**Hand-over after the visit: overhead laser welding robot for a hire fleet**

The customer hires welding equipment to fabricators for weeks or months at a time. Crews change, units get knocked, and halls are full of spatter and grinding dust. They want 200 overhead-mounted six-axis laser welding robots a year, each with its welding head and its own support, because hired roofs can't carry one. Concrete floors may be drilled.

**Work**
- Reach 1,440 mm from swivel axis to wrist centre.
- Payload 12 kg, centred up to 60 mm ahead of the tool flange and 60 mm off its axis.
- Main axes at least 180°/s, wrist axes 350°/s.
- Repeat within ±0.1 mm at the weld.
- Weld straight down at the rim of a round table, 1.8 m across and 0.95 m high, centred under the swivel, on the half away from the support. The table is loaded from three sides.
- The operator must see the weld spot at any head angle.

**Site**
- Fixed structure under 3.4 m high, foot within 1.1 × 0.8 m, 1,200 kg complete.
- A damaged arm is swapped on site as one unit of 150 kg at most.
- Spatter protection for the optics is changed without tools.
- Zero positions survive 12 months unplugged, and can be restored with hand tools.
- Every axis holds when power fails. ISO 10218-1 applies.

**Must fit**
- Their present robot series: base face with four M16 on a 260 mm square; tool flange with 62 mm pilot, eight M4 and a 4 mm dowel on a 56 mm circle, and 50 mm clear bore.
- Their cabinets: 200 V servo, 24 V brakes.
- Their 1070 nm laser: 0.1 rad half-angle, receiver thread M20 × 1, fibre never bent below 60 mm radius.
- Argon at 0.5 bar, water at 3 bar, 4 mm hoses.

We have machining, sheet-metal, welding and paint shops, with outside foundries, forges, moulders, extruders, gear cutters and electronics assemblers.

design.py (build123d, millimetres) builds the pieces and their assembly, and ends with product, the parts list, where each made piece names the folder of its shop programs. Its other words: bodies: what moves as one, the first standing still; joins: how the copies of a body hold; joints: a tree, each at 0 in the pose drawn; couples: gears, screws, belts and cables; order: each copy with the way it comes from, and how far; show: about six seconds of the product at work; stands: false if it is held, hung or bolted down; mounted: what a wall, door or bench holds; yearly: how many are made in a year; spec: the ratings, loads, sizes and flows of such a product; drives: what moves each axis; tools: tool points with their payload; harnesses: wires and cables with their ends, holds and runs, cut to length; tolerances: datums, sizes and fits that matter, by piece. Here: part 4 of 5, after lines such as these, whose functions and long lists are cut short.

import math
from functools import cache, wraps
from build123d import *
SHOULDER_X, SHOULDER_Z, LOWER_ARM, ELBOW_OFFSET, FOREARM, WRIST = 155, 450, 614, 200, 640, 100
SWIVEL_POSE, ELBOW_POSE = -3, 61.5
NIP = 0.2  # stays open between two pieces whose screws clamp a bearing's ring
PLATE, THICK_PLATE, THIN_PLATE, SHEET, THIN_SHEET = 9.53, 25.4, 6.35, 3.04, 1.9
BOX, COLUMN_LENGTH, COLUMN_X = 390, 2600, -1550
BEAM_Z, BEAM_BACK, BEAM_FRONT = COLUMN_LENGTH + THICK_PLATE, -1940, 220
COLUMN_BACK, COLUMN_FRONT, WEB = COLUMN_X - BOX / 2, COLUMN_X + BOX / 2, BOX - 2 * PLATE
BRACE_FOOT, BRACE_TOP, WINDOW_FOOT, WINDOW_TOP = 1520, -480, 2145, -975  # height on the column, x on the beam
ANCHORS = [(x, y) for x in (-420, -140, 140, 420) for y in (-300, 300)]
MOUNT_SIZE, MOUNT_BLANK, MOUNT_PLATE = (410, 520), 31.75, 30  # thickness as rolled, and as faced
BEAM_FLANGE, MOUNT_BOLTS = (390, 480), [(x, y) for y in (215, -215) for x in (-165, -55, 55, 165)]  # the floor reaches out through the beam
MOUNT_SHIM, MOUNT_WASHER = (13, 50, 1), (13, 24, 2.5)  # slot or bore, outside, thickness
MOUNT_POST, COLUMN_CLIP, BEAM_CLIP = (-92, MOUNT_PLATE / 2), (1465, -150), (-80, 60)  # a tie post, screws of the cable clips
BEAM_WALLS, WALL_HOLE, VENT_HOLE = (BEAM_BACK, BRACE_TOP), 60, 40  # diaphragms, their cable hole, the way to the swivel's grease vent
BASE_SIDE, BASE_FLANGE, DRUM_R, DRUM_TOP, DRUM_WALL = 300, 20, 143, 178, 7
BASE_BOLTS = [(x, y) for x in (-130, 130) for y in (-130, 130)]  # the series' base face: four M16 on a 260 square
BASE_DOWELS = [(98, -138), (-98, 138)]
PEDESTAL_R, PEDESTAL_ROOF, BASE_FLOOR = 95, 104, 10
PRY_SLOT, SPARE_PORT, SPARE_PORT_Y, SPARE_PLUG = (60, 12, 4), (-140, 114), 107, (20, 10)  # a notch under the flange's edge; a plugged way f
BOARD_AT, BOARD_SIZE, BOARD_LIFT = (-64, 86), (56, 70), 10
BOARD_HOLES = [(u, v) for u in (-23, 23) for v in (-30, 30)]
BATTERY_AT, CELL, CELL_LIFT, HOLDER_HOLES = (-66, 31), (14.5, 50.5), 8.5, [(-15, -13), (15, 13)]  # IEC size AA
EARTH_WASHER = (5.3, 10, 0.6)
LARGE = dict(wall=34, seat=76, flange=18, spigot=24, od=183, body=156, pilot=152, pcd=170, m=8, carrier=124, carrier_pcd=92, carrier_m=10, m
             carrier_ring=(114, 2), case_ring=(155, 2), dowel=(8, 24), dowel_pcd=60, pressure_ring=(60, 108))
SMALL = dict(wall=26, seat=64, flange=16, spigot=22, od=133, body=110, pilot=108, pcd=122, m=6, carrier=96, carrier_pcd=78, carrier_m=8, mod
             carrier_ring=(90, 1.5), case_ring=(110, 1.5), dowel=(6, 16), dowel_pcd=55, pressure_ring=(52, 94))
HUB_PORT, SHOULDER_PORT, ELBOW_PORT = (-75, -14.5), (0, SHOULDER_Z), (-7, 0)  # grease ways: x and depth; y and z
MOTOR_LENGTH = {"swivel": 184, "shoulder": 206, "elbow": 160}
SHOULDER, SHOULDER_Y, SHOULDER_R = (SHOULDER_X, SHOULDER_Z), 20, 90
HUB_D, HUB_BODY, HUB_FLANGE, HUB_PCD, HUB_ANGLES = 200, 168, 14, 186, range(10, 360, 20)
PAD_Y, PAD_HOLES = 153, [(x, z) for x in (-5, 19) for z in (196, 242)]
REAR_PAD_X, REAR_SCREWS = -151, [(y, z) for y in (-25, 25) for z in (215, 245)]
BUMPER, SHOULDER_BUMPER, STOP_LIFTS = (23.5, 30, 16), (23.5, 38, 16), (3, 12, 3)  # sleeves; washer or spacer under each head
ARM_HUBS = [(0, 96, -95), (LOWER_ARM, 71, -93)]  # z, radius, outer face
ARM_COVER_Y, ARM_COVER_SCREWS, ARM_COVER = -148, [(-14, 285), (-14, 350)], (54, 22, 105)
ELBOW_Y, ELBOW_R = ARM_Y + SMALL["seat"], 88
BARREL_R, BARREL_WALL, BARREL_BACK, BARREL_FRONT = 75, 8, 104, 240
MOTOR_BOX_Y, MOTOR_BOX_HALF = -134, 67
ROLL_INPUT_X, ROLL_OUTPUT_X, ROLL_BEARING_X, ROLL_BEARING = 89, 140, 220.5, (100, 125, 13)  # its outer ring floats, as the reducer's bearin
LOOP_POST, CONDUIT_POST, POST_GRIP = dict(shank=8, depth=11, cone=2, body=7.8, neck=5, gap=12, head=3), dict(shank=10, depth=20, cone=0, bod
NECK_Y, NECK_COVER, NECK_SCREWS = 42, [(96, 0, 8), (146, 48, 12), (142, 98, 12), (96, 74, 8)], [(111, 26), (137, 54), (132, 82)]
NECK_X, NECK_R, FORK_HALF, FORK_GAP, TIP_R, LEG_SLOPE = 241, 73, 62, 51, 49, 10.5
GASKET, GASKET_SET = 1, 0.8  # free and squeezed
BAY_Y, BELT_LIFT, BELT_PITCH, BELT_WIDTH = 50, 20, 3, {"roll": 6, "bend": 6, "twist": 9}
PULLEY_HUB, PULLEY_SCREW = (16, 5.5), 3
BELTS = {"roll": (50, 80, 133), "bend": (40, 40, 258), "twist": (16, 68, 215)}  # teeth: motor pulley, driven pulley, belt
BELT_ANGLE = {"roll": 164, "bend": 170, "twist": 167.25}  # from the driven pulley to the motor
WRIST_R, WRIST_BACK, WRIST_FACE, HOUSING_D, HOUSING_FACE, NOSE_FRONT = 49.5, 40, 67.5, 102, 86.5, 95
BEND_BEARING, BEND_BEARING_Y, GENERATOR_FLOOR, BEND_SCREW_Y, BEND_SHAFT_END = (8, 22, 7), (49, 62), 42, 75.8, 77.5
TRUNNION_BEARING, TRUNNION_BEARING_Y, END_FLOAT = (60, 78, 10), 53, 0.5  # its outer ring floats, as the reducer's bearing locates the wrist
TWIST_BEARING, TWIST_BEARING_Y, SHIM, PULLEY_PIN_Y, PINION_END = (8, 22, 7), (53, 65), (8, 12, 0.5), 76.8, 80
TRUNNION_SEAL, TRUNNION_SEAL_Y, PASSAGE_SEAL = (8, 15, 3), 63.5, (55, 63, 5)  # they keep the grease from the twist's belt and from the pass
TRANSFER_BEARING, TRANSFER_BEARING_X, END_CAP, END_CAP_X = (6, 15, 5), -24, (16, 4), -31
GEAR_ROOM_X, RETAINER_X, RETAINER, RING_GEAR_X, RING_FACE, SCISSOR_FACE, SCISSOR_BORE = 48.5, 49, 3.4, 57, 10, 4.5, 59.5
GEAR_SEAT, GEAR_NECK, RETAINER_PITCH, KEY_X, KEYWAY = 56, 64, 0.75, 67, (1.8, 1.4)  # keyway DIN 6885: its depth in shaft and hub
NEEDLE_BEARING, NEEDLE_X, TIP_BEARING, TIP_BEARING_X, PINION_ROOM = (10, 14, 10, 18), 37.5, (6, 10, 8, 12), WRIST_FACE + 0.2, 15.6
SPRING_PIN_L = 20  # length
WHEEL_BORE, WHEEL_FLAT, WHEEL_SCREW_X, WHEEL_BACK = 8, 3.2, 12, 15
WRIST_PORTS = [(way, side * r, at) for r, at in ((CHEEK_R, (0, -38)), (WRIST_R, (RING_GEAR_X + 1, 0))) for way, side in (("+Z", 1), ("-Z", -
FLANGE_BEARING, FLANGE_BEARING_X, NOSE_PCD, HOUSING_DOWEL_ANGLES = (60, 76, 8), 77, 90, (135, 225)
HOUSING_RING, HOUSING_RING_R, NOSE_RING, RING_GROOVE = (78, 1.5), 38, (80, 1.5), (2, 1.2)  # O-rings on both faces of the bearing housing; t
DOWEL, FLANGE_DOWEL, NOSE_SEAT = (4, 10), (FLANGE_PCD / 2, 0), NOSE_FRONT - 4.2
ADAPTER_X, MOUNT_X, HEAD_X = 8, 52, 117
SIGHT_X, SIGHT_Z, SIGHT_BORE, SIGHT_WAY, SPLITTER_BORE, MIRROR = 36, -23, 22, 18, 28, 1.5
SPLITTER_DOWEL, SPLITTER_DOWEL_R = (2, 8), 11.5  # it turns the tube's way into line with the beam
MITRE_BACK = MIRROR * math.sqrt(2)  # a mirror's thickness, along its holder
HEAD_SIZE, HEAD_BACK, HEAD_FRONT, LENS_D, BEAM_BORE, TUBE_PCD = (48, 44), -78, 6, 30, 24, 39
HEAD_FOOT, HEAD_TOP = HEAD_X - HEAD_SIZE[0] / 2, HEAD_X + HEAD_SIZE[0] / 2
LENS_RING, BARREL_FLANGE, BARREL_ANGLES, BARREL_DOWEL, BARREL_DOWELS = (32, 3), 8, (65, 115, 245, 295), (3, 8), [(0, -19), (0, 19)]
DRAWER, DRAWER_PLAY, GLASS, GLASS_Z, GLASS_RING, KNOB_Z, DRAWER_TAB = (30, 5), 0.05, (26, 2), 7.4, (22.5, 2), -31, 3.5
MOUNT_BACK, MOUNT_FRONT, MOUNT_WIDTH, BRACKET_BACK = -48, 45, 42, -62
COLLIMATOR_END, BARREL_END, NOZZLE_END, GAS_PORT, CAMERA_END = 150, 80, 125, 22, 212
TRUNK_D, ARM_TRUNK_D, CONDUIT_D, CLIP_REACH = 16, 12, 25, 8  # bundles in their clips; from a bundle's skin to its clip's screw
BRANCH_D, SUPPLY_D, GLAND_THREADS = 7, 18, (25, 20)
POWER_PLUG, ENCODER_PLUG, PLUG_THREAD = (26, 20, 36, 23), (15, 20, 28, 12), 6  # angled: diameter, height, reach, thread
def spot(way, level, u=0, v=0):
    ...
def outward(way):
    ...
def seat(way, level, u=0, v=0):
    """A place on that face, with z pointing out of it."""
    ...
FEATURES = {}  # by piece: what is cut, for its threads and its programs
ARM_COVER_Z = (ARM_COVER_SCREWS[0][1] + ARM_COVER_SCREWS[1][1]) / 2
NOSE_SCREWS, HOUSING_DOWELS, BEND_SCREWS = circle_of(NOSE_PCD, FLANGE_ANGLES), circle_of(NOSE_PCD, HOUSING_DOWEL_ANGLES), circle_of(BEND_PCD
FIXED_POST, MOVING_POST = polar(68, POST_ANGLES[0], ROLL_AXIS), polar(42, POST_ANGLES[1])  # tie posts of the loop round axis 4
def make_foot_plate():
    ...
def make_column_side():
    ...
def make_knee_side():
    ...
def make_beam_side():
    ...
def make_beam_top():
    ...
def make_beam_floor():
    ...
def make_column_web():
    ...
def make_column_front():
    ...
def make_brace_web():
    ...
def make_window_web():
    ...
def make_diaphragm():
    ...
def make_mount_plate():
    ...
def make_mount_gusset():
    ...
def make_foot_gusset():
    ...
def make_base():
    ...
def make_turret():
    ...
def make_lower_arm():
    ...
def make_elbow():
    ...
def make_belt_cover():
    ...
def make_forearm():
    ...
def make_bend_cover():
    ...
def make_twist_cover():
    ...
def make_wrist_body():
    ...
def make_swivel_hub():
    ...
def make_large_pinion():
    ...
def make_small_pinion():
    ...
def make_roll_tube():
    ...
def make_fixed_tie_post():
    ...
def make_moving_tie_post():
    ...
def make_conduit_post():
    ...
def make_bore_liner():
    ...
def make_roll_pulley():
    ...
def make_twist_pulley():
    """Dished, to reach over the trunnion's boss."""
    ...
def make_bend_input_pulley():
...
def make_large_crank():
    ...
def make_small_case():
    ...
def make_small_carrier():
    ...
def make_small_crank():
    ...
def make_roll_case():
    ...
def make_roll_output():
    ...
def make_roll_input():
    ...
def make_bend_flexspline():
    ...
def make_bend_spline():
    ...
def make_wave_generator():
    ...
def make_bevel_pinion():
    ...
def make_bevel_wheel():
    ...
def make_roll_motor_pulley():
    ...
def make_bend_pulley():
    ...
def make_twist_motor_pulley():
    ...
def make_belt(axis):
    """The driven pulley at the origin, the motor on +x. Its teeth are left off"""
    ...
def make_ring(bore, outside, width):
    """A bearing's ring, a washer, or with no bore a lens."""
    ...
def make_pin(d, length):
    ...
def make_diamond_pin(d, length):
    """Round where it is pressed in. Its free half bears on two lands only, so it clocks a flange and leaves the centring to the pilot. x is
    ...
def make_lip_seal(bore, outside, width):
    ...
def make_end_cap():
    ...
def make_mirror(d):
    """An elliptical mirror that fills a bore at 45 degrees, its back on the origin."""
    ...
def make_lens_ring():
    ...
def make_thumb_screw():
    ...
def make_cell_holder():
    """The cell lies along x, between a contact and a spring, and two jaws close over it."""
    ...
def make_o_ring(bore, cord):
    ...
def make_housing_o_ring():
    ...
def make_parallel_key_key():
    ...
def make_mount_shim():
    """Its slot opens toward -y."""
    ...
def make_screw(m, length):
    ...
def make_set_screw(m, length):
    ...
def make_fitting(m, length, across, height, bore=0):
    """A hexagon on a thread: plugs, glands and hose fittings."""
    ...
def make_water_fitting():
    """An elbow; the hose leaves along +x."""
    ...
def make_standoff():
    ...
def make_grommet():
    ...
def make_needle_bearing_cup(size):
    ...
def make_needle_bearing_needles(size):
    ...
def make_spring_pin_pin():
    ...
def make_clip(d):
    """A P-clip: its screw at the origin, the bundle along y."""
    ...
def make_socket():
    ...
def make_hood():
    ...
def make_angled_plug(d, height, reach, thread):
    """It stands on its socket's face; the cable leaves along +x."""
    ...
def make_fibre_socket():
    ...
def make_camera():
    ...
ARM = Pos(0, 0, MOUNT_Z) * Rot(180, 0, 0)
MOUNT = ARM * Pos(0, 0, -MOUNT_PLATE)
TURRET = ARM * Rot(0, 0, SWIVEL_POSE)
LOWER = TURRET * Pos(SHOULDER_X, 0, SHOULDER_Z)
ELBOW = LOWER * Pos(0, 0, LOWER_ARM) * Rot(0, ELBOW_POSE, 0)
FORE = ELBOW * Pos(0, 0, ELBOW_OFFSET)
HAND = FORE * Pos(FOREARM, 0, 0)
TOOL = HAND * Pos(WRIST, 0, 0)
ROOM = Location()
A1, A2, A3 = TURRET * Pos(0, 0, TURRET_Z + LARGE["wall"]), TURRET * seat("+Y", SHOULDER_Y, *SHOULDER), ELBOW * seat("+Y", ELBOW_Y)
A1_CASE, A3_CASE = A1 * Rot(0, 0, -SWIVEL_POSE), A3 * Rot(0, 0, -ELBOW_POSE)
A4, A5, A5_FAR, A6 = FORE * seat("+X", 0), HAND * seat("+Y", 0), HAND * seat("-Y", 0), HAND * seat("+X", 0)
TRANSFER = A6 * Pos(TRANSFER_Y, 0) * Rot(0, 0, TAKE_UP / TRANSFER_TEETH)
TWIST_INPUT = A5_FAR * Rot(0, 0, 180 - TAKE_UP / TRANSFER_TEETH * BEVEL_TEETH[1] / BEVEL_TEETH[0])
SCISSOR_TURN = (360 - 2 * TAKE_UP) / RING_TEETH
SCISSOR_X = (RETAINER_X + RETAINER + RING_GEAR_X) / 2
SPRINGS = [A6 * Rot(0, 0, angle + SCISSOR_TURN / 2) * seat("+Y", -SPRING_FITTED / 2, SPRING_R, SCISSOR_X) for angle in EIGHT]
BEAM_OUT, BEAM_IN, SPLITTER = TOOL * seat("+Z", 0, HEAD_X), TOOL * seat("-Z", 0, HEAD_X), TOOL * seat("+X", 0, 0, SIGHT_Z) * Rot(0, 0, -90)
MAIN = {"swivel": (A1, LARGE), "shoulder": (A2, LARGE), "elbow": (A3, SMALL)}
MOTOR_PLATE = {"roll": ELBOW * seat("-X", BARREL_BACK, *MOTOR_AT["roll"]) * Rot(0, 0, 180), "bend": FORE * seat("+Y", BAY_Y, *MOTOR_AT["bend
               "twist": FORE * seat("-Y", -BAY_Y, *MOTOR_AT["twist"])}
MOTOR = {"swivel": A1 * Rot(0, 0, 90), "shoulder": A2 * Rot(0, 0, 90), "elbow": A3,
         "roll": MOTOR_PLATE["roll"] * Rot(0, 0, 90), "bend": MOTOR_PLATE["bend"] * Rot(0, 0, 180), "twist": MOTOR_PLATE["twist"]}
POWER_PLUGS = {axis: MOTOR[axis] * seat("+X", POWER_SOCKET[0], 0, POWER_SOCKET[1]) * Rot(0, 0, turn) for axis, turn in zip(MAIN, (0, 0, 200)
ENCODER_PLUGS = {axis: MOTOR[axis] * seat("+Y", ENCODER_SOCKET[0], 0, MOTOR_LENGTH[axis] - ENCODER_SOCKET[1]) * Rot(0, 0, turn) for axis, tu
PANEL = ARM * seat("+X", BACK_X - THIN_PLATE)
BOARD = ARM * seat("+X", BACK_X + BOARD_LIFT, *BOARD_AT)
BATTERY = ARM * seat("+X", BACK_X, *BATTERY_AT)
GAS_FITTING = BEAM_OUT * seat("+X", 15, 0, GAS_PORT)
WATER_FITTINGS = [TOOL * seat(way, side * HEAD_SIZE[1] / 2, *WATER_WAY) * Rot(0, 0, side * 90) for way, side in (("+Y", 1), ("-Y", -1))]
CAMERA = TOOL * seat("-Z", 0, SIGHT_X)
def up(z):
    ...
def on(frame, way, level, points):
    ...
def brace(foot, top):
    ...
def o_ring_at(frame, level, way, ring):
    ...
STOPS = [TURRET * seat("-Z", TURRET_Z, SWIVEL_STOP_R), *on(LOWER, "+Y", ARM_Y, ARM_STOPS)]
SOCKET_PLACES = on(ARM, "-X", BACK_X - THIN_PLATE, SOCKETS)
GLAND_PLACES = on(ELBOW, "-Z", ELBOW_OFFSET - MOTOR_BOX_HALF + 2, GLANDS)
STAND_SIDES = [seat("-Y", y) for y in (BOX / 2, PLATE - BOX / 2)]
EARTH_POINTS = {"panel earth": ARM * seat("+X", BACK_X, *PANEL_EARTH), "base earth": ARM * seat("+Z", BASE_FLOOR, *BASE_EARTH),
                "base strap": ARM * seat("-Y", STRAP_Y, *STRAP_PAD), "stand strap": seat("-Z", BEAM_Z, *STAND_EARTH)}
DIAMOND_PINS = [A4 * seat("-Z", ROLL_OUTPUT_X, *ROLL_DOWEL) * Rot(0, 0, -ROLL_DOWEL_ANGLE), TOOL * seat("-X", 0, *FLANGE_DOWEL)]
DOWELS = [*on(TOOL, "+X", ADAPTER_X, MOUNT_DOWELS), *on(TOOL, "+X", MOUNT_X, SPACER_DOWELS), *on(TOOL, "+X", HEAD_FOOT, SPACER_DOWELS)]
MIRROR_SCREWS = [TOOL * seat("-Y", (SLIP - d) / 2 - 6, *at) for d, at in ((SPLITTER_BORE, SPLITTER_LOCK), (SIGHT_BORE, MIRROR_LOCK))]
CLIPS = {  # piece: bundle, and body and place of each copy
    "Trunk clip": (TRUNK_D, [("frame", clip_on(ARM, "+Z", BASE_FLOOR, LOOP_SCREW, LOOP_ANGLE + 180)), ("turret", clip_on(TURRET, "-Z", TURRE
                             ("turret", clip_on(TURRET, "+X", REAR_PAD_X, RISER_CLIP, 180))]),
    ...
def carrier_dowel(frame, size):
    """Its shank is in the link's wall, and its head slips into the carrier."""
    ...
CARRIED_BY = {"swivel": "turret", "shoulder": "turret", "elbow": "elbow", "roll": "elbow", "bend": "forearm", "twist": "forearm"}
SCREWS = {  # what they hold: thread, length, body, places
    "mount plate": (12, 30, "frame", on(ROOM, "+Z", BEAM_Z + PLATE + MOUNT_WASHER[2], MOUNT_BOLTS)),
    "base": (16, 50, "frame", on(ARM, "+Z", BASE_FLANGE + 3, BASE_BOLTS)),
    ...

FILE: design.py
PULLEY = {axis: MOTOR[axis] * up(BELT_LIFT - BELT_WIDTH[axis] / 2 - PULLEY_HUB[1] - 1.5) for axis in BELTS}
BEND_INPUT, BEND_BEARINGS = A5 * Rot(0, 0, -90), [A5 * up(y) for y in BEND_BEARING_Y]
TWIST_BEARINGS, CROSS_PIN = [A5_FAR * up(y) for y in TWIST_BEARING_Y], TWIST_INPUT * seat("+X", SPRING_PIN_L / 2, 0, PULLEY_PIN_Y) * Rot(0, 0, 90)
SHIMS = [TRANSFER * up(WHEEL_BACK), TWIST_BEARINGS[0] * up(-SHIM[2]), TWIST_BEARINGS[1] * up(TWIST_BEARING[2])]
SET_SCREWS = [*[place * seat("+X", 7.5, 0, PULLEY_SCREW) for place in PULLEY.values()], BEND_INPUT * seat("+X", 7.5, 0, BEND_SCREW_Y), TRANSFER * seat("-X", -WHEEL_FLAT - 4, 0, WHEEL_SCREW_X)]
GREASE_PLUGS = [*[LOWER * seat("-Y", outer, 0, z) for z, _, outer in ARM_HUBS], A1 * Pos(HUB_PORT[0], 0), A1 * seat("-X", 0.2 - HUB_BODY / 2, 0, HUB_PORT[1]),
                TURRET * seat("+X", SHOULDER_X + SHOULDER_R - 0.5, *SHOULDER_PORT), ELBOW * seat("-X", 0.5 - ELBOW_R, *ELBOW_PORT), ARM * seat("-Z", PEDESTAL_ROOF),
                *[HAND * seat(way, level, *at) * up(-0.5) for way, level, at in WRIST_PORTS]]


def screws(m, length):
    return [place * make_screw(m, length) for *size, _, places in SCREWS.values() if size == [m, length] for place in places]


if __name__ == "__main__":
    assembly = Compound(children=[
        Pos(COLUMN_X, 0, 0) * make_foot_plate(),  # Foot plate-1
        *[Pos(COLUMN_X, 0, 0) * side * make_column_side() for side in STAND_SIDES],  # Column side
        *[side * make_knee_side() for side in STAND_SIDES],  # Knee side
        *[up(BEAM_Z) * side * make_beam_side() for side in STAND_SIDES],  # Beam side
        *[Pos(x, 0, THICK_PLATE + z) * Rot(0, -90, 0) * make_column_web() for x, z in ((COLUMN_BACK + PLATE, 0), (COLUMN_FRONT, 0), (COLUMN_BACK + PLATE, COLUMN_LENGTH / 2))],  # Column web
        Pos(COLUMN_FRONT - PLATE, 0, THICK_PLATE + COLUMN_LENGTH / 2) * Rot(0, -90, 0) * Rot(180, 0, 0) * make_column_front(),  # Column front-1
        brace(BRACE_FOOT, BRACE_TOP) * make_brace_web(),  # Brace web-1
        brace(WINDOW_FOOT, WINDOW_TOP) * up(-PLATE) * make_window_web(),  # Window web-1
        up(BEAM_Z) * make_beam_floor(),  # Beam floor-1
        up(BEAM_Z + BOX - PLATE) * make_beam_top(),  # Beam top-1
        Pos(COLUMN_X, 0, THICK_PLATE + (COLUMN_LENGTH - PLATE) / 2) * make_diaphragm(),  # Diaphragm-1
        *[seat("+X", x, 0, BEAM_Z + BOX / 2) * make_diaphragm() for x in BEAM_WALLS],  # Diaphragm
        *[seat("+X", x, 0, BEAM_Z + BOX / 2) * make_grommet() for x in BEAM_WALLS],  # Grommet
        MOUNT * make_mount_plate(),  # Mount plate-1
        *[Pos(x, y, BEAM_Z - MOUNT_SHIM[2]) * Rot(0, 0, 180 * (y < 0)) * make_mount_shim() for x, y in MOUNT_BOLTS],  # Mount shim
        *[place * make_ring(*MOUNT_WASHER) for place in on(ROOM, "+Z", BEAM_Z + PLATE, MOUNT_BOLTS)],  # Mount washer
        *[Rot(0, 0, turn) * seat("+X", -PLATE / 2, BOX / 2, BEAM_Z + PLATE) * make_mount_gusset() for turn in (0, 180)],  # Mount gusset
        *[Pos(COLUMN_X + x, 0, 0) * Rot(0, 0, turn) * seat("+X", -PLATE / 2, BOX / 2, THICK_PLATE) * make_foot_gusset() for turn in (0, 180) for x in (-185, 185)],  # Foot gusset
        *[place * make_fitting(20, THICK_PLATE, 30, 13) for place in on(Pos(COLUMN_X, 0), "+Z", THICK_PLATE, ANCHORS)],  # Anchor bolt
        ARM * make_base(),  # Base-1
        *[place * make_ring(17, 30, 3) for place in on(ARM, "+Z", BASE_FLANGE, BASE_BOLTS)],  # Base washer
        *[place * make_pin(12, 30) for place in on(ARM, "+Z", -16, BASE_DOWELS)],  # Base dowel
        ARM * seat("+Y", SPARE_PORT_Y + 1.5, *SPARE_PORT) * make_set_screw(*SPARE_PLUG),  # Blanking plug-1
        PANEL * make_connector_plate(),  # Connector plate-1
        *[place * make_socket() for place in SOCKET_PLACES],  # Base socket
        *[place * up(29) * make_hood() for place in SOCKET_PLACES],  # Supply plug
        *[place * make_standoff() for place in on(BOARD, "+Z", -BOARD_LIFT, BOARD_HOLES)],  # Standoff
        BOARD * make_encoder_board(),  # Encoder board-1
        BATTERY * make_cell_holder(),  # Cell holder-1
        BATTERY * seat("+X", -CELL[1] / 2, 0, CELL_LIFT) * make_pin(*CELL),  # Battery-1
        *[place * make_ring(*EARTH_WASHER) for place in EARTH_POINTS.values()],  # Earth washer
        TURRET * make_turret(),  # Turret-1
        A1 * make_swivel_hub(),  # Swivel hub-1
        TURRET * seat("+X", REAR_PAD_X - THIN_PLATE) * make_cable_bracket(),  # Cable bracket-1
        TURRET * seat("-Y", PAD_Y + THIN_PLATE) * make_cable_guard(),  # Cable guard-1
        TURRET * seat("-Y", -PAD_Y) * make_shoulder_bracket(),  # Shoulder bracket-1
        *[axis * make_large_case() for axis in (A1_CASE, A2)],  # Large case
        *[axis * make_large_carrier() for axis in (A1, A2)],  # Large carrier
        *[axis * Pos(way * crank_offset(LARGE), 0) * make_large_crank() for axis in (A1, A2) for way in (1, -1)],  # Large crank
        *[axis * make_large_pinion() for axis in (A1, A2)],  # Large pinion
        A3_CASE * make_small_case(),  # Small case-1
        A3 * make_small_carrier(),  # Small carrier-1
        *[A3 * Pos(way * crank_offset(SMALL), 0) * make_small_crank() for way in (1, -1)],  # Small crank
        A3 * make_small_pinion(),  # Small pinion-1
        *[carrier_dowel(axis, LARGE) * make_diamond_pin(*LARGE["dowel"]) for axis in (A1, A2)],  # Large dowel
        carrier_dowel(A3, SMALL) * make_diamond_pin(*SMALL["dowel"]),  # Small dowel-1
        A2 * up(-6 - LARGE["carrier_m"] - SHEET) * make_shoulder_ring(),  # Shoulder ring-1
        A3 * up(-6 - SMALL["carrier_m"] - SHEET) * make_elbow_ring(),  # Elbow ring-1
        MOTOR["swivel"] * make_swivel_motor(),  # Swivel motor-1
        A1 * make_large_rotor(),  # Swivel rotor-1
        MOTOR["shoulder"] * make_shoulder_motor(),  # Shoulder motor-1
        A2 * make_large_rotor(),  # Shoulder rotor-1
        MOTOR["elbow"] * make_elbow_motor(),  # Elbow motor-1
        A3 * make_large_rotor(),  # Elbow rotor-1
        *[o_ring_at(axis, 0, -1, LARGE["carrier_ring"]) * make_o_ring(*LARGE["carrier_ring"]) for axis in (A1, A2, A3)],  # Motor O-ring
        *[o_ring_at(axis, -LARGE["wall"], 1, LARGE["carrier_ring"]) * make_o_ring(*LARGE["carrier_ring"]) for axis in (A1, A2)],  # Large carrier O-ring
        *[o_ring_at(axis, -LARGE["seat"], -1, LARGE["case_ring"]) * make_o_ring(*LARGE["case_ring"]) for axis in (A1, A2)],  # Large case O-ring
        o_ring_at(A3, -SMALL["wall"], 1, SMALL["carrier_ring"]) * make_o_ring(*SMALL["carrier_ring"]),  # Small carrier O-ring-1
        o_ring_at(A3, -SMALL["seat"], -1, SMALL["case_ring"]) * make_o_ring(*SMALL["case_ring"]),  # Small case O-ring-1
        *[place * make_angled_plug(*POWER_PLUG) for place in POWER_PLUGS.values()],  # Power plug
        *[place * make_angled_plug(*ENCODER_PLUG) for place in ENCODER_PLUGS.values()],  # Encoder plug
        *[place * make_ring(17, 30, STOP_LIFTS[0]) for place in STOPS[::2]],  # Stop washer
        STOPS[1] * make_ring(17, 30, STOP_LIFTS[1]),  # Stop spacer-1
        *[place * up(STOP_LIFTS[0]) * make_ring(*BUMPER) for place in STOPS[::2]],  # Bumper
        STOPS[1] * up(STOP_LIFTS[1]) * make_ring(*SHOULDER_BUMPER),  # Shoulder bumper-1
        LOWER * make_lower_arm(),  # Lower arm-1
        *[place * make_set_screw(10, 8) for place in GREASE_PLUGS],  # Grease plug
        LOWER * seat("+Y", ARM_COVER_Y - THIN_SHEET, 0, ARM_COVER_Z) * make_arm_cover(),  # Arm cover-1
        ELBOW * make_elbow(),  # Elbow-1
        ELBOW * seat("-Y", MOTOR_BOX_Y) * make_motor_box_lid(),  # Motor box lid-1
        ELBOW * seat("-Y", NECK_Y + THIN_SHEET) * make_neck_cover(),  # Neck cover-1
        GLAND_PLACES[0] * make_fitting(GLAND_THREADS[0], 9, 29, 16, ARM_TRUNK_D),  # Trunk gland-1
        GLAND_PLACES[1] * make_fitting(GLAND_THREADS[1], 9, 24, 16, BRANCH_D),  # Branch gland-1
        FORE * make_belt_cover(),  # Belt cover-1
        A4 * make_bore_liner(),  # Bore liner-1
        A4 * make_roll_case(),  # Roll case-1
        A4 * make_roll_output(),  # Roll output-1
        A4 * make_roll_input(),  # Roll input-1
        A4 * make_roll_pulley(),  # Roll pulley-1
        A4 * make_roll_tube(),  # Roll tube-1
        A4 * up(ROLL_BEARING_X) * make_ring(ROLL_BEARING[0], 112.4, ROLL_BEARING[2]),  # Roll bearing inner-1
        A4 * up(ROLL_BEARING_X) * make_ring(112.5, *ROLL_BEARING[1:]),  # Roll bearing outer-1
        A4 * seat("-Z", BARREL_FRONT) * make_lip_seal(110, ROLL_BEARING[1], 6),  # Roll seal-1
        ELBOW * seat("+X", BARREL_BACK + 1, *FIXED_POST) * make_fixed_tie_post(),  # Fixed tie post-1
        MOUNT * seat("+X", MOUNT_SIZE[0] / 2 - CONDUIT_POST["depth"], *MOUNT_POST) * make_conduit_post(),  # Conduit post-1
        A4 * seat("-Z", NECK_X - 1, *MOVING_POST) * make_moving_tie_post(),  # Moving tie post-1
        *[MOTOR[axis] * make_small_motor() for axis in BELTS],  # Small motor
        *[MOTOR[axis] * make_small_rotor() for axis in BELTS],  # Small rotor
        *[place * make_motor_plate() for place in MOTOR_PLATE.values()],  # Motor plate
        PULLEY["roll"] * make_roll_motor_pulley(),  # Roll motor pulley-1
        PULLEY["bend"] * make_bend_pulley(),  # Bend pulley-1
        PULLEY["twist"] * make_twist_motor_pulley(),  # Twist motor pulley-1
        *[place * make_set_screw(3, 4) for place in SET_SCREWS],  # Set screw
        A4 * up(BARREL_BACK - BELT_LIFT) * Rot(0, 0, BELT_ANGLE["roll"]) * make_belt("roll"),  # Roll belt-1
        A5 * up(BAY_Y + BELT_LIFT) * Rot(0, 0, -BELT_ANGLE["bend"]) * make_belt("bend"),  # Bend belt-1
        A5_FAR * up(BAY_Y + BELT_LIFT) * Rot(0, 0, BELT_ANGLE["twist"]) * make_belt("twist"),  # Twist belt-1
        FORE * make_forearm(),  # Forearm-1
        *[FORE * seat("-Y", side * (FORK_HALF + GASKET_SET / 2) + GASKET / 2) * make_cover_gasket() for side in (1, -1)],  # Cover gasket
        FORE * make_bend_cover(),  # Bend cover-1
        FORE * make_twist_cover(),  # Twist cover-1
        A5 * make_bend_flexspline(),  # Bend flexspline-1
        A5 * make_bend_spline(),  # Bend spline-1
        BEND_INPUT * make_wave_generator(),  # Wave generator-1
        BEND_INPUT * make_bend_shaft(),  # Bend shaft-1
        BEND_INPUT * make_bend_input_pulley(),  # Bend input pulley-1
        BEND_BEARINGS[1] * up(BEND_BEARING[2]) * make_ring(*SHIM),  # Bend shim-1
        A5 * make_bend_cap(),  # Bend cap-1
        *[place * make_ring(BEND_BEARING[0], 12.5, BEND_BEARING[2]) for place in BEND_BEARINGS],  # Bend bearing inner
        *[place * make_ring(12.6, *BEND_BEARING[1:]) for place in BEND_BEARINGS],  # Bend bearing outer
        HAND * make_wrist_body(),  # Wrist body-1
        A5_FAR * make_trunnion(),  # Trunnion-1
        A5_FAR * seat("-Z", TRUNNION_SEAL_Y) * make_lip_seal(*TRUNNION_SEAL),  # Trunnion seal-1
        A5_FAR * up(TRUNNION_BEARING_Y) * make_ring(TRUNNION_BEARING[0], 68.9, TRUNNION_BEARING[2]),  # Trunnion bearing inner-1
        A5_FAR * up(TRUNNION_BEARING_Y) * make_ring(69, *TRUNNION_BEARING[1:]),  # Trunnion bearing outer-1
        TWIST_INPUT * make_twist_pulley(),  # Twist pulley-1
        TWIST_INPUT * make_bevel_pinion(),  # Bevel pinion-1
        TRANSFER * make_bevel_wheel(),  # Bevel wheel-1
        *[place * make_ring(*SHIM) for place in SHIMS],  # Bevel shim
        TRANSFER * Rot(0, 0, 90) * make_transfer_shaft(),  # Transfer shaft-1
        TRANSFER * seat("-Z", TRANSFER_BEARING_X) * make_ring(3.2, 9, 0.8),  # Shaft washer-1
        TRANSFER * up(END_CAP_X) * make_end_cap(),  # End cap-1
        *[place * make_ring(TWIST_BEARING[0], 12.5, TWIST_BEARING[2]) for place in TWIST_BEARINGS],  # Twist bearing inner
        *[place * make_ring(12.6, *TWIST_BEARING[1:]) for place in TWIST_BEARINGS],  # Twist bearing outer
        TRANSFER * up(TRANSFER_BEARING_X) * make_ring(TRANSFER_BEARING[0], 8.9, TRANSFER_BEARING[2]),  # Transfer bearing inner-1
        TRANSFER * up(TRANSFER_BEARING_X) * make_ring(9, *TRANSFER_BEARING[1:]),  # Transfer bearing outer-1
        TRANSFER * up(NEEDLE_X) * make_needle_bearing_cup(NEEDLE_BEARING),  # Needle cup-1
        TRANSFER * up(NEEDLE_X) * make_needle_bearing_needles(NEEDLE_BEARING),  # Needle cage-1
        TRANSFER * up(TIP_BEARING_X) * make_needle_bearing_cup(TIP_BEARING),  # Tip needle cup-1
        TRANSFER * up(TIP_BEARING_X) * make_needle_bearing_needles(TIP_BEARING),  # Tip needle cage-1
        CROSS_PIN * make_spring_pin_pin(),  # Pulley pin-1
        A6 * up(GEAR_ROOM_X - PASSAGE_SEAL[2]) * make_lip_seal(*PASSAGE_SEAL),  # Passage seal-1
        A6 * make_ring_gear(),  # Ring gear-1
        A6 * seat("+X", GEAR_SEAT / 2 - KEYWAY[0], 0, KEY_X) * Rot(0, 0, 90) * make_parallel_key_key(),  # Gear key-1
        A6 * up(SCISSOR_X - SCISSOR_FACE / 2) * Rot(0, 0, SCISSOR_TURN) * make_scissor_gear(),  # Scissor gear-1
        *[place * make_scissor_spring() for place in SPRINGS],  # Scissor spring
        A6 * up(RETAINER_X) * make_scissor_retainer(),  # Scissor retainer-1
        A6 * make_tool_flange(),  # Tool flange-1
        A6 * up(FLANGE_BEARING_X) * make_ring(FLANGE_BEARING[0], 67.9, FLANGE_BEARING[2]),  # Flange bearing inner-1
        A6 * up(FLANGE_BEARING_X) * make_ring(68, *FLANGE_BEARING[1:]),  # Flange bearing outer-1
        A6 * make_bearing_housing(),  # Bearing housing-1
        *[place * make_pin(*DOWEL) for place in on(A6, "+Z", WRIST_FACE - DOWEL[1] / 2, HOUSING_DOWELS)],  # Housing dowel
        o_ring_at(A6, WRIST_FACE, -1, HOUSING_RING) * make_housing_o_ring(),  # Housing O-ring-1
        o_ring_at(A6, HOUSING_FACE + NIP, 1, NOSE_RING) * make_o_ring(*NOSE_RING),  # Nose O-ring-1
        A6 * make_wrist_nose(),  # Wrist nose-1
        A6 * seat("-Z", NOSE_FRONT) * make_lip_seal(65, 75, 6),  # Flange seal-1
        TOOL * seat("+X", 0) * make_head_adapter(),  # Head adapter-1
        TOOL * make_head_mount(),  # Head mount-1
        TOOL * make_head_spacer(),  # Head spacer-1
        TOOL * make_head_body(),  # Head body-1
        *[place * up(-DOWEL[1] / 2) * make_pin(*DOWEL) for place in DOWELS],  # Dowel
        *[place * up(-DOWEL[1] / 2) * make_diamond_pin(*DOWEL) for place in DIAMOND_PINS],  # Diamond pin
        SPLITTER * make_splitter_tube(),  # Splitter tube-1
        SPLITTER * Pos(-SPLITTER_DOWEL_R, 0, HEAD_FOOT - SPLITTER_DOWEL[1] / 2) * make_pin(*SPLITTER_DOWEL),  # Splitter dowel-1
        SPLITTER * up(HEAD_X - MITRE_BACK / 2) * make_mirror(SPLITTER_BORE - 2),  # Dichroic mirror-1
        CAMERA * make_mirror_plug(),  # Mirror plug-1
        CAMERA * up(-SIGHT_Z - MITRE_BACK) * make_mirror(SIGHT_BORE - 2),  # Folding mirror-1
        *[place * make_set_screw(4, 6) for place in MIRROR_SCREWS],  # Mirror screw
        TOOL * seat("-Y", -HEAD_SIZE[1] / 2) * make_conduit_stay(),  # Conduit stay-1
        *[place * make_water_fitting() for place in WATER_FITTINGS],  # Water fitting
        TOOL * make_camera_bracket(),  # Camera bracket-1
        CAMERA * make_camera(),  # Camera-1
        BEAM_IN * make_collimator_tube(),  # Collimator tube-1
        BEAM_IN * make_fibre_socket(),  # Fibre socket-1
        BEAM_IN * up(-HEAD_BACK - 11.6) * make_ring(0, LENS_D - 0.1, 6),  # Collimating lens-1
        BEAM_OUT * up(HEAD_FRONT - 13.6) * make_ring(0, LENS_D - 0.1, 6),  # Focusing lens-1
        *[place * make_o_ring(25, 2) for place in (BEAM_IN * up(-HEAD_BACK - 4.8), BEAM_OUT * up(HEAD_FRONT - 6.8))],  # Lens O-ring
        BEAM_OUT * up(HEAD_FRONT - 6) * make_lens_ring(),  # Lens ring-1
        TOOL * make_glass_drawer(),  # Glass drawer-1
        BEAM_OUT * up(GLASS_Z) * make_ring(0, *GLASS),  # Cover glass-1
        o_ring_at(BEAM_OUT, GLASS_Z + GLASS[1], -1, GLASS_RING) * make_o_ring(*GLASS_RING),  # Glass O-ring-1
        TOOL * seat("+X", HEAD_TOP + DRAWER_TAB, 0, KNOB_Z) * make_thumb_screw(),  # Thumb screw-1
        *[place * make_pin(*BARREL_DOWEL) for place in on(BEAM_OUT, "+Z", HEAD_FRONT - BARREL_DOWEL[1] / 2, BARREL_DOWELS)],  # Barrel dowel
        BEAM_OUT * make_focus_barrel(),  # Focus barrel-1
        BEAM_OUT * make_nozzle(),  # Nozzle-1
        GAS_FITTING * make_fitting(5, 4, 9, 16, 2.5),  # Gas fitting-1
        *[place * make_clip(TRUNK_D) for _, place in CLIPS["Trunk clip"][1]],  # Trunk clip
        *[place * make_clip(ARM_TRUNK_D) for _, place in CLIPS["Arm clip"][1]],  # Arm clip
        *[place * make_clip(CONDUIT_D) for _, place in CLIPS["Conduit clip"][1]],  # Conduit clip
        *[place * make_clip(SUPPLY_D) for _, place in CLIPS["Supply clip"][1]],  # Supply clip
        *screws(3, 6),  # Screw M3x6
        *screws(3, 8),  # Screw M3x8
        *screws(3, 10),  # Screw M3x10
        *screws(3, 12),  # Screw M3x12
        *screws(3, 16),  # Screw M3x16
        *screws(3, 20),  # Screw M3x20
        *screws(3, 40),  # Screw M3x40
        *screws(4, 8),  # Screw M4x8
        *screws(4, 10),  # Screw M4x10
        *screws(4, 16),  # Screw M4x16
        *screws(4, 20),  # Screw M4x20
        *screws(4, 25),  # Screw M4x25
        *screws(4, 35),  # Screw M4x35
        *screws(4, 40),  # Screw M4x40
        *screws(4, 80),  # Screw M4x80
        *screws(5, 6),  # Screw M5x6
        *screws(5, 8),  # Screw M5x8
        *screws(5, 10),  # Screw M5x10
        *screws(5, 16),  # Screw M5x16
        *screws(5, 20),  # Screw M5x20
        *screws(5, 45),  # Screw M5x45
        *screws(6, 16),  # Screw M6x16
        *screws(6, 25),  # Screw M6x25
        *screws(6, 35),  # Screw M6x35
        *screws(8, 25),  # Screw M8x25
        *screws(8, 35),  # Screw M8x35
        *screws(10, 35),  # Screw M10x35
        *screws(12, 30),  # Screw M12x30
        *screws(16, 25),  # Screw M16x25
        *screws(16, 35),  # Screw M16x35
        *screws(16, 50),  # Screw M16x50
    ])


# ================================================================ Product
ARM_BLUE, STAND_BLUE = "#2a7de1 paint", "#1aa5dc paint"

SMALL_SERVO = "AC servo motor 200 V 150 W 0.48 N m, 6000 rpm at most, 40 flange, with 24 V brake and absolute encoder"
# The A356 castings go out to be solution-treated and aged to T6 before they are machined; their routes leave that step out
STEEL, ALUMINIUM, CAST_ALUMINIUM, GEAR_STEEL = "mild steel S235", "aluminium 6061-T6", "aluminium A356", "case-hardening steel 16MnCr5"


def folder(name):
    return name.lower().replace(" ", "_")


def threads(key):
    found = []
    for f in FEATURES.get(key, ()):
        if f["kind"] == "tap":
            starts = [spot(f["way"], f["level"], *p) for p in f["points"]]
            found += [{"male": False, "d": f["m"], "pitch": f["pitch"], "from": list(p), "to": list(p - outward(f["way"]) * f["thread"])} for p in starts]
        elif f["kind"] == "turn" and f["thread"]:
            d, pitch, start, end = f["thread"]
            found.append({"male": key in ("nozzle", "tool_flange"), "d": d, "pitch": pitch, "from": [0, 0, start], "to": [0, 0, end]})
    return {"threads": found} if found else {}


def stud(d, pitch, length, z=0):
    return {"threads": [{"male": True, "d": d, "pitch": pitch, "from": [0, 0, z], "to": [0, 0, z - length]}]}


def coupling_nut(d):
    return {"threads": [{"male": False, "d": d, "pitch": 1, "from": [0, 0, 0], "to": [0, 0, PLUG_THREAD + 1]}]}


def made(material, finish, *names):
    return {name: {"folder": folder(name), "material": material, "finish": finish, **threads(folder(name))} for name in names}


def bought(what, material, finish, grams, **more):
    """The parts of one unit, with the grams of each."""
    return {name: {"bought": what, "material": material, "finish": finish, "grams": g, **threads(folder(name)), **more} for name, g in grams.items()}


def servo(axis, rating, case, rotor):
    what = f"AC servo motor 200 V {rating}, 4500 rpm at most, 130 flange, short keyed shaft, with oil seal, 24 V brake and absolute encoder"
    sockets = [{"male": True, "d": d, "pitch": 1, "from": list(spot(way, level, 0, z)), "to": list(spot(way, level + PLUG_THREAD, 0, z))} for way, level, z, d in motor_sockets(MOTOR_LENGTH[axis.lower()])]
    return bought(what, "aluminium", "black paint", {f"{axis} motor": case}, threads=sockets) | bought(what, "steel", "bright steel", {f"{axis} rotor": rotor}, **threads("large_rotor"))


def each(name, *numbers):
    return [f"{name}-{k}" for k in numbers]


def rings(name, k=1):
    return [f"{name} inner-{k}", f"{name} outer-{k}"]


HELD, _count = {}, {}  # the screws' copies, by what they hold
for _what, (_m, _length, _, _places) in SCREWS.items():
    _name = f"Screw M{_m}x{_length}"
    HELD[_what] = each(_name, *range(_count.get(_name, 0) + 1, _count.get(_name, 0) + len(_places) + 1))
    _count[_name] = _count.get(_name, 0) + len(_places)

PIECES = {
    **made(STEEL, STAND_BLUE, "Foot plate", "Column side", "Knee side", "Beam side", "Column web", "Column front", "Brace web", "Window web", "Beam floor", "Beam top",
           "Diaphragm", "Mount plate", "Mount gusset", "Foot gusset"),
    **made("cast iron", ARM_BLUE, "Base"),
    **made("ductile iron", ARM_BLUE, "Lower arm"),
    **made(CAST_ALUMINIUM, ARM_BLUE, "Turret", "Elbow", "Belt cover", "Forearm", "Bend cover", "Twist cover", "Wrist body"),
    **made(STEEL, ARM_BLUE, "Connector plate", "Cable guard", "Shoulder bracket", "Motor box lid", "Neck cover", "Arm cover"),
    **made(STEEL, "#e0921e paint", "Cable bracket"),
    **made(STEEL, "zinc steel", "Motor plate", "Fixed tie post", "Moving tie post", "Conduit post"),
    **made(ALUMINIUM, ARM_BLUE, "Bearing housing", "Wrist nose"),
    **made(ALUMINIUM, "aluminium", "Roll pulley", "Twist pulley", "Bend input pulley", "Bend cap", "Head adapter", "Head body", "Camera bracket", "Collimator tube", "Focus barrel",
           "Glass drawer", "Splitter tube", "Mirror plug", "Conduit stay"),
    **made(ALUMINIUM, "black paint", "Head mount", "Head spacer"),
    **made("aluminium 7075-T6", "aluminium", "Swivel hub", "Trunnion"),
    **made(GEAR_STEEL, "steel", "Large pinion", "Small pinion", "Transfer shaft", "Ring gear", "Scissor gear"),
    **made("alloy steel 42CrMo4", "steel", "Tool flange", "Bend shaft"),
    **made("steel C45", "steel", "Roll tube", "Shoulder ring", "Elbow ring", "Scissor retainer"),
    **made("spring steel", "steel", "Scissor spring"),
    **made("acetal (POM)", "black plastic", "Bore liner"),
    **made("rubber NBR", "black rubber", "Cover gasket"),
    **made("copper", "chrome", "Nozzle"),
    **made("FR4", "green plastic", "Encoder board"),
    **servo("Swivel", "850 W 5.4 N m", 6000, 1500),
    **servo("Shoulder", "1300 W 8.3 N m", 7300, 1900),
    **servo("Elbow", "450 W 2.9 N m", 4800, 1200),
    **bought(SMALL_SERVO, "aluminium", "black paint", {"Small motor": 620}), **bought(SMALL_SERVO, "steel", "bright steel", {"Small rotor": 130}),
    **bought("two-stage cycloidal reducer, size 60, 600 N m, 40 pins, with main bearings and lip seal", "alloy steel", ARM_BLUE, {"Large case": 3900, "Large carrier": 4500, "Large crank": 220}),
    **bought("two-stage cycloidal reducer, size 25, 245 N m, 40 pins, with main bearings and lip seal", "alloy steel", ARM_BLUE, {"Small case": 1500, "Small carrier": 2000, "Small crank": 150}),
    **bought("hollow cycloidal reducer, sealed, 49 to 1, 60 N m, bore 55", "alloy steel", "grey steel", {"Roll case": 780, "Roll output": 1100, "Roll input": 520}),
    **bought("flat strain wave reducer, size 20, 80 to 1, 24 N m, with sealed crossed roller bearing", "alloy steel", "bright steel", {"Bend flexspline": 240, "Bend spline": 200, "Wave generator": 80}),
    **bought("straight bevel gear pair, module 1.25, 13 and 18 teeth, case-hardened and lapped, cut to order: pinion on an 8 mm shaft, wheel with a flatted bore", "alloy steel", "steel",
             {"Bevel pinion": 17, "Bevel wheel": 13}),
    **bought("drawn cup needle bearing HK1010, 10 x 14 x 10", "bearing steel", "bright steel", {"Needle cup": 2.2, "Needle cage": 1.9}),
    **bought("drawn cup needle bearing HK0608, 6 x 10 x 8", "bearing steel", "bright steel", {"Tip needle cup": 1.2, "Tip needle cage": 1}),
    **bought("deep groove ball bearing 608-2RS, 8 x 22 x 7, sealed, clearance C3, 3.45 kN", "bearing steel", "ground steel",
             {f"{name} bearing {ring}": grams for name in ("Bend", "Twist") for ring, grams in (("inner", 3), ("outer", 9))}),
    **bought("deep groove ball bearing 61820, 100 x 125 x 13, sealed", "bearing steel", "ground steel", {"Roll bearing inner": 140, "Roll bearing outer": 170}),
    **bought("deep groove ball bearing 61812, 60 x 78 x 10, sealed, clearance C3", "bearing steel", "ground steel", {"Trunnion bearing inner": 48, "Trunnion bearing outer": 58}),
    **bought("slim crossed roller bearing 60 x 76 x 8, 7.3 kN", "bearing steel", "ground steel", {"Flange bearing inner": 43, "Flange bearing outer": 51}),
    **bought("deep groove ball bearing 696, 6 x 15 x 5, clearance C3", "bearing steel", "ground steel", {"Transfer bearing inner": 1.2, "Transfer bearing outer": 2.7}),
    **bought("rotary shaft seal 110 x 125 x 6, nbr", "rubber NBR", "black rubber", {"Roll seal": 18}),
    **bought("rotary shaft seal 65 x 75 x 6, nbr", "rubber NBR", "black rubber", {"Flange seal": 8}),
    **bought("rotary shaft seal 55 x 63 x 5, nbr", "rubber NBR", "black rubber", {"Passage seal": 4}),
    **bought("rotary shaft seal 8 x 15 x 3, nbr", "rubber NBR", "black rubber", {"Trunnion seal": 0.5}),
    **bought("O-ring {} x {}, nbr".format(*HOUSING_RING), "rubber NBR", "black rubber", {"Housing O-ring": 0.6}),
    **bought("parallel key DIN6885 A 3 x 3 x 16, steel C45", "steel C45", "steel", {"Gear key": 1.1}),
    **bought("slotted machinery shim 50 x 50, slot 13, stacked to about 1 in steps of 0.05", "stainless steel", "bright steel", {"Mount shim": 17}),
    **bought("sealing end cap 16 x 4, nbr", "rubber NBR", "black rubber", {"End cap": 1}),
    **{name: {"bought": "ORING {}x{}".format(*ring)} for name, ring in (
        ("Motor O-ring", LARGE["carrier_ring"]), ("Large carrier O-ring", LARGE["carrier_ring"]), ("Large case O-ring", LARGE["case_ring"]),
        ("Small carrier O-ring", SMALL["carrier_ring"]), ("Small case O-ring", SMALL["case_ring"]), ("Lens O-ring", (25, 2)), ("Glass O-ring", GLASS_RING), ("Nose O-ring", NOSE_RING))},
    **bought("timing pulley 3GT, 50 teeth, 6 mm belt, bore 8", "aluminium", "aluminium", {"Roll motor pulley": 43}),
    **bought("timing pulley 3GT, 40 teeth, 6 mm belt, bore 8", "aluminium", "aluminium", {"Bend pulley": 28}),
    **bought("timing pulley 3GT, 16 teeth, 9 mm belt, bore 8", "aluminium", "aluminium", {"Twist motor pulley": 6}),
    **{f"{axis.title()} belt": {"bought": f"timing belt 3GT, 3 mm pitch, {BELT_WIDTH[axis]} wide, endless, {BELT_PITCH * teeth} long, {teeth} teeth", "material": "rubber", "finish": "black rubber",
                                "grams": round(teeth * BELT_WIDTH[axis] / 150), "flexible": True} for axis, (_, _, teeth) in BELTS.items()},
    **bought("urethane sleeve 23.5 x 30 x 16, 95 Shore A", "rubber", "#8c9fe0 rubber", {"Bumper": 5}),
    **bought("urethane sleeve 23.5 x 38 x 16, 95 Shore A", "rubber", "#8c9fe0 rubber", {"Shoulder bumper": 13}),
    **bought("rubber grommet for a 60 mm hole, 60 x 48, 9.5 mm panel", "rubber", "black rubber", {"Grommet": 25}, flexible=True),
    **bought("taper screw plug DIN906 M10x1, steel, hexagon socket 5", "steel", "blackened steel", {"Grease plug": 4}, **stud(10, 1, 8)),
    **bought("taper screw plug DIN906 M20x1.5, steel, hexagon socket 10", "steel", "blackened steel", {"Blanking plug": 20}, **stud(SPARE_PLUG[0], 1.5, SPARE_PLUG[1])),
    **bought("split cable gland M25 x 1.5 for 9 to 13 mm", "PA6", "black plastic", {"Trunk gland": 15}, **stud(GLAND_THREADS[0], 1.5, 9)),
    **bought("cable gland M20 x 1.5 for 5 to 9 mm", "PA6", "black plastic", {"Branch gland": 11}, **stud(GLAND_THREADS[1], 1.5, 9)),
    **bought("push-in fitting M5 for 4 mm hose", "brass", "chrome", {"Gas fitting": 6}, **stud(5, 0.8, 4)),
    **bought("push-in swivel elbow fitting M5 for 4 mm hose", "brass", "chrome", {"Water fitting": 11}, **stud(5, 0.8, 4)),
    **bought("hexagon standoff M3 x 10, male and female", "brass", "brass", {"Standoff": 2}, threads=stud(3, 0.5, 5)["threads"] + threads("standoff").get("threads", [])),
    **bought("floor anchor M20 with hexagon head", "steel", "zinc steel", {"Anchor bolt": 140}),
    **bought("shim ring 8 x 12 x 0.5, steel, picked from a set in steps of 0.02", "steel", "steel", {"Bevel shim": 0.25, "Bend shim": 0.25}),
    **bought("large washer ISO7093 M3, 9 x 0.8", "steel", "zinc steel", {"Shaft washer": 0.35}),
    **bought("spacer sleeve 17 x 30 x 12, hardened", "steel", "zinc steel", {"Stop spacer": 45}),
    **bought("serrated lock washer DIN 6798 A, M5", "steel", "zinc steel", {"Earth washer": 0.25}),
    **bought("slotted spring pin ISO 8752 3 x 20, heavy duty, 6.32 kN", "spring steel", "blackened steel", {"Pulley pin": 0.7}),
    **bought("knurled thumb screw M4 x 8, with collar, head 16 x 9.5", "stainless steel", "bright steel", {"Thumb screw": 8}, **stud(4, 0.7, 8)),
    **bought("heavy-duty modular connector size 10, 250 V, 8 pins of 16 A, 34 of 10 A and two earth terminals, coded, bulkhead housing and hood", "aluminium", "light grey paint", {"Base socket": 190, "Supply plug": 260}),
    **bought("angled motor plug M23, 6 pins, 630 V 28 A", "zinc", "chrome", {"Power plug": 95}, **coupling_nut(POWER_PLUG[3])),
    **bought("angled encoder plug M12, 8 pins, screened", "PA6", "black plastic", {"Encoder plug": 20}, **coupling_nut(ENCODER_PLUG[3])),
    **bought("lithium battery 3.6 V 2.4 Ah, AA, primary, with PTC fuse", "steel", "black plastic", {"Battery": 19}),
    **bought("battery holder for one AA cell, with spring contact, jaws and leads", "PP", "black plastic", {"Cell holder": 4}),
    **bought("receiver for a process fibre's plug, M20 x 1", "stainless steel", "chrome", {"Fibre socket": 240}, **stud(20, 1, 10, COLLIMATOR_END)),
    **bought("seam camera 12 V 2 W with lens tube and laser-blocking filter, C-mount nose", "aluminium", "dark grey paint", {"Camera": 230}, **stud(25.4, 0.794, 5, -BRACKET_BACK)),
    **bought("fused silica lens 30 mm, f 100", "glass", "clear", {"Collimating lens": 9}),
    **bought("fused silica lens 30 mm, f 150", "glass", "clear", {"Focusing lens": 9}),
    **bought("fused silica cover glass 26 x 2", "glass", "clear", {"Cover glass": 2.4}),
    **bought("elliptical dichroic mirror 26 x 1.5, fused silica, passes 1070 nm and reflects visible light", "glass", "clear", {"Dichroic mirror": 2.5}),
    **bought("elliptical front-surface mirror 20 x 1.5", "glass", "chrome", {"Folding mirror": 1.6}),
    **bought("lens retaining ring M32 x 1, 3 wide", "aluminium", "black paint", {"Lens ring": 2.7}, **stud(LENS_RING[0], 1, LENS_RING[1], LENS_RING[1])),
    **{name: {"bought": f"P-clip {d} mm, band 12 wide, M5", "material": "steel", "finish": "zinc steel", "grams": round(0.6 * d)} for name, (d, _) in CLIPS.items()},
    "Base washer": {"bought": "ISO7089 M16"}, "Stop washer": {"bought": "ISO7089 M16"}, "Mount washer": {"bought": "ISO7089 M12"},
    "Set screw": {"bought": "ISO4026 M3x4"}, "Mirror screw": {"bought": "ISO4026 M4x6"},
    **{name: {"bought": "ISO2338 {}x{}".format(*size)} for name, size in (
        ("Dowel", DOWEL), ("Housing dowel", DOWEL), ("Barrel dowel", BARREL_DOWEL), ("Splitter dowel", SPLITTER_DOWEL))},
    **{name: {"bought": "diamond dowel pin {} x {}, hardened and ground, shank p6, head f7".format(*size), "material": "steel", "finish": "steel"} for name, size in (
        ("Large dowel", LARGE["dowel"]), ("Small dowel", SMALL["dowel"]), ("Diamond pin", DOWEL))},
    "Base dowel": {"bought": "half-length grooved pin 12 x 30, ISO 8745", "material": "steel", "finish": "zinc steel"},
    **{name: {"bought": name.replace("Screw", "ISO4762"), "finish": "blackened steel"} for name in _count},
}
ANCHOR_BOLTS, SCISSOR_SPRINGS = each("Anchor bolt", *range(1, len(ANCHORS) + 1)), each("Scissor spring", *range(1, len(SPRINGS) + 1))

BODIES = {
    "frame": ["Foot plate-1", "Base-1"],
    "turret": ["Turret-1", "Swivel hub-1", "Cable bracket-1", "Cable guard-1", "Shoulder bracket-1", "Swivel motor-1", "Shoulder motor-1", "Bumper-1", "Stop washer-1", *each("Grease plug", 3, 4, 5),
               "Shoulder ring-1", *each("Large dowel", 1, 2), *[f"{name}-{k}" for name in ("Large carrier", "Large carrier O-ring", "Motor O-ring", "Power plug", "Encoder plug") for k in (1, 2)]],
    "lower arm": ["Lower arm-1", "Arm cover-1", "Large case-2", "Large case O-ring-2", "Small case-1", "Small case O-ring-1", "Shoulder bumper-1", "Bumper-2", "Stop spacer-1", "Stop washer-2", *each("Grease plug", 1, 2)],
    "elbow": ["Elbow-1", "Grease plug-6", "Small carrier-1", "Small carrier O-ring-1", "Elbow motor-1", "Motor O-ring-3", "Power plug-3", "Encoder plug-3", "Motor box lid-1", "Trunk gland-1", "Branch gland-1",
              "Belt cover-1", "Bore liner-1", "Roll case-1", "Roll bearing outer-1", "Roll seal-1", "Fixed tie post-1", "Small motor-1", "Motor plate-1", "Roll belt-1",
              "Elbow ring-1", "Small dowel-1", "Neck cover-1"],
    "forearm": ["Forearm-1", "Roll output-1", "Roll tube-1", "Diamond pin-1", "Roll bearing inner-1", "Moving tie post-1", "Bend cover-1", "Twist cover-1", *each("Small motor", 2, 3), *each("Motor plate", 2, 3),
                *each("Cover gasket", 1, 2), "Bend belt-1", "Twist belt-1", "Bend spline-1", "Bend cap-1", *each("Bend bearing outer", 1, 2), "Trunnion bearing outer-1"],
    "wrist": ["Wrist body-1", "Bend flexspline-1", "Trunnion-1", "Trunnion bearing inner-1", *each("Twist bearing outer", 1, 2), "Transfer bearing outer-1", "Needle cup-1", "End cap-1",
              "Trunnion seal-1", "Passage seal-1", "Bearing housing-1", *each("Housing dowel", 1, 2), "Housing O-ring-1", "Nose O-ring-1", "Tip needle cup-1",
              "Flange bearing outer-1", "Wrist nose-1", "Flange seal-1", *each("Grease plug", 8, 9, 10, 11)],
    "flange": ["Tool flange-1", "Ring gear-1", "Gear key-1", "Flange bearing inner-1", "Head adapter-1", "Head mount-1", "Head spacer-1", "Head body-1", "Camera bracket-1", "Camera-1", "Collimator tube-1",
               "Fibre socket-1", "Collimating lens-1", "Focusing lens-1", *each("Lens O-ring", 1, 2), "Cover glass-1", "Focus barrel-1", "Nozzle-1", "Gas fitting-1",
               "Scissor gear-1", "Scissor retainer-1", *SCISSOR_SPRINGS, "Diamond pin-2", *each("Dowel", *range(1, len(DOWELS) + 1)), "Lens ring-1", "Glass drawer-1", "Glass O-ring-1", "Thumb screw-1",
               "Splitter tube-1", "Splitter dowel-1", "Dichroic mirror-1", "Mirror plug-1", "Folding mirror-1", "Conduit stay-1", *[f"{name}-{k}" for name in ("Barrel dowel", "Mirror screw", "Water fitting") for k in (1, 2)]],
    "swivel rotor": ["Swivel rotor-1", "Large pinion-1"], "swivel crank 1": ["Large crank-1"], "swivel crank 2": ["Large crank-2"],
    "shoulder rotor": ["Shoulder rotor-1", "Large pinion-2"], "shoulder crank 1": ["Large crank-3"], "shoulder crank 2": ["Large crank-4"],
    "elbow rotor": ["Elbow rotor-1", "Small pinion-1"], "elbow crank 1": ["Small crank-1"], "elbow crank 2": ["Small crank-2"],
    "roll rotor": ["Small rotor-1", "Roll motor pulley-1", "Set screw-1"], "roll input": ["Roll input-1", "Roll pulley-1"],
    "bend rotor": ["Small rotor-2", "Bend pulley-1", "Set screw-2"], "bend input": ["Wave generator-1", "Bend input pulley-1", "Bend shaft-1", "Bend shim-1", "Set screw-4", *each("Bend bearing inner", 1, 2)],
    "twist rotor": ["Small rotor-3", "Twist motor pulley-1", "Set screw-3"], "twist input": ["Bevel pinion-1", "Twist pulley-1", "Pulley pin-1", *each("Bevel shim", 2, 3), *each("Twist bearing inner", 1, 2)],
    "transfer": ["Transfer shaft-1", "Bevel wheel-1", "Bevel shim-1", "Shaft washer-1", "Set screw-5", "Transfer bearing inner-1", "Needle cage-1", "Tip needle cage-1"],
}
for _what, (_, _, _body, _) in SCREWS.items():
    BODIES[_body] += HELD[_what] + [_what] * (" clip-" in _what)


def at(frame, *point):
    return [round(v, 3) for v in (frame * Pos(*point or (0, 0, 0))).position]


def toward(frame, way):
    """A way of that frame, by name or as a vector."""
    return [round(v, 6) for v in (frame * Pos(outward(way) if isinstance(way, str) else Vector(way).normalized())).position - frame.position]


def hinge(name, carrier, moves, frame, *span):
    return {"name": name, "type": "hinge", "on": carrier, "moves": moves, "at": at(frame), "axis": toward(frame, "+Z"), **({"range": list(span)} if span else {})}


# With this head, the bend has all its range at a twist of 90 either way; at any twist, the controller's limits are -94 and +85.
JOINTS = [
    hinge("swivel", "frame", "turret", A1 * up(-LARGE["seat"]), -170 - SWIVEL_POSE, 170 - SWIVEL_POSE),
    hinge("shoulder", "turret", "lower arm", A2 * up(-LARGE["seat"]), -90, 155) | {"after": {"swivel": 90, "elbow": -150}},
    hinge("elbow", "lower arm", "elbow", A3 * up(-SMALL["seat"]), -150 - ELBOW_POSE, 85 - ELBOW_POSE) | {"after": {"twist": 90}},
    hinge("roll", "elbow", "forearm", A4 * up(ROLL_BEARING_X), -180, 180),
    hinge("bend", "forearm", "wrist", A5, -135, 135) | {"after": {"twist": 90}},
    hinge("twist", "wrist", "flange", A6 * up(FLANGE_BEARING_X), -180, 180),  # the controller's limit, for the fibre's sake
    *[hinge(f"{axis} rotor", CARRIED_BY[axis], f"{axis} rotor", place) for axis, place in MOTOR.items()],
    *[hinge(f"{axis} crank {k}", CARRIED_BY[axis], f"{axis} crank {k}", frame * Pos(way * crank_offset(size), 0, -size["seat"])) for axis, (frame, size) in MAIN.items() for k, way in ((1, 1), (2, -1))],
    hinge("roll input", "elbow", "roll input", A4 * up(BARREL_BACK)),
    hinge("bend input", "forearm", "bend input", A5 * up(FORK_GAP)),
    hinge("transfer", "wrist", "transfer", TRANSFER * up(TRANSFER_BEARING_X)),
    hinge("twist input", "wrist", "twist input", A5_FAR * up(FORK_GAP)),
]
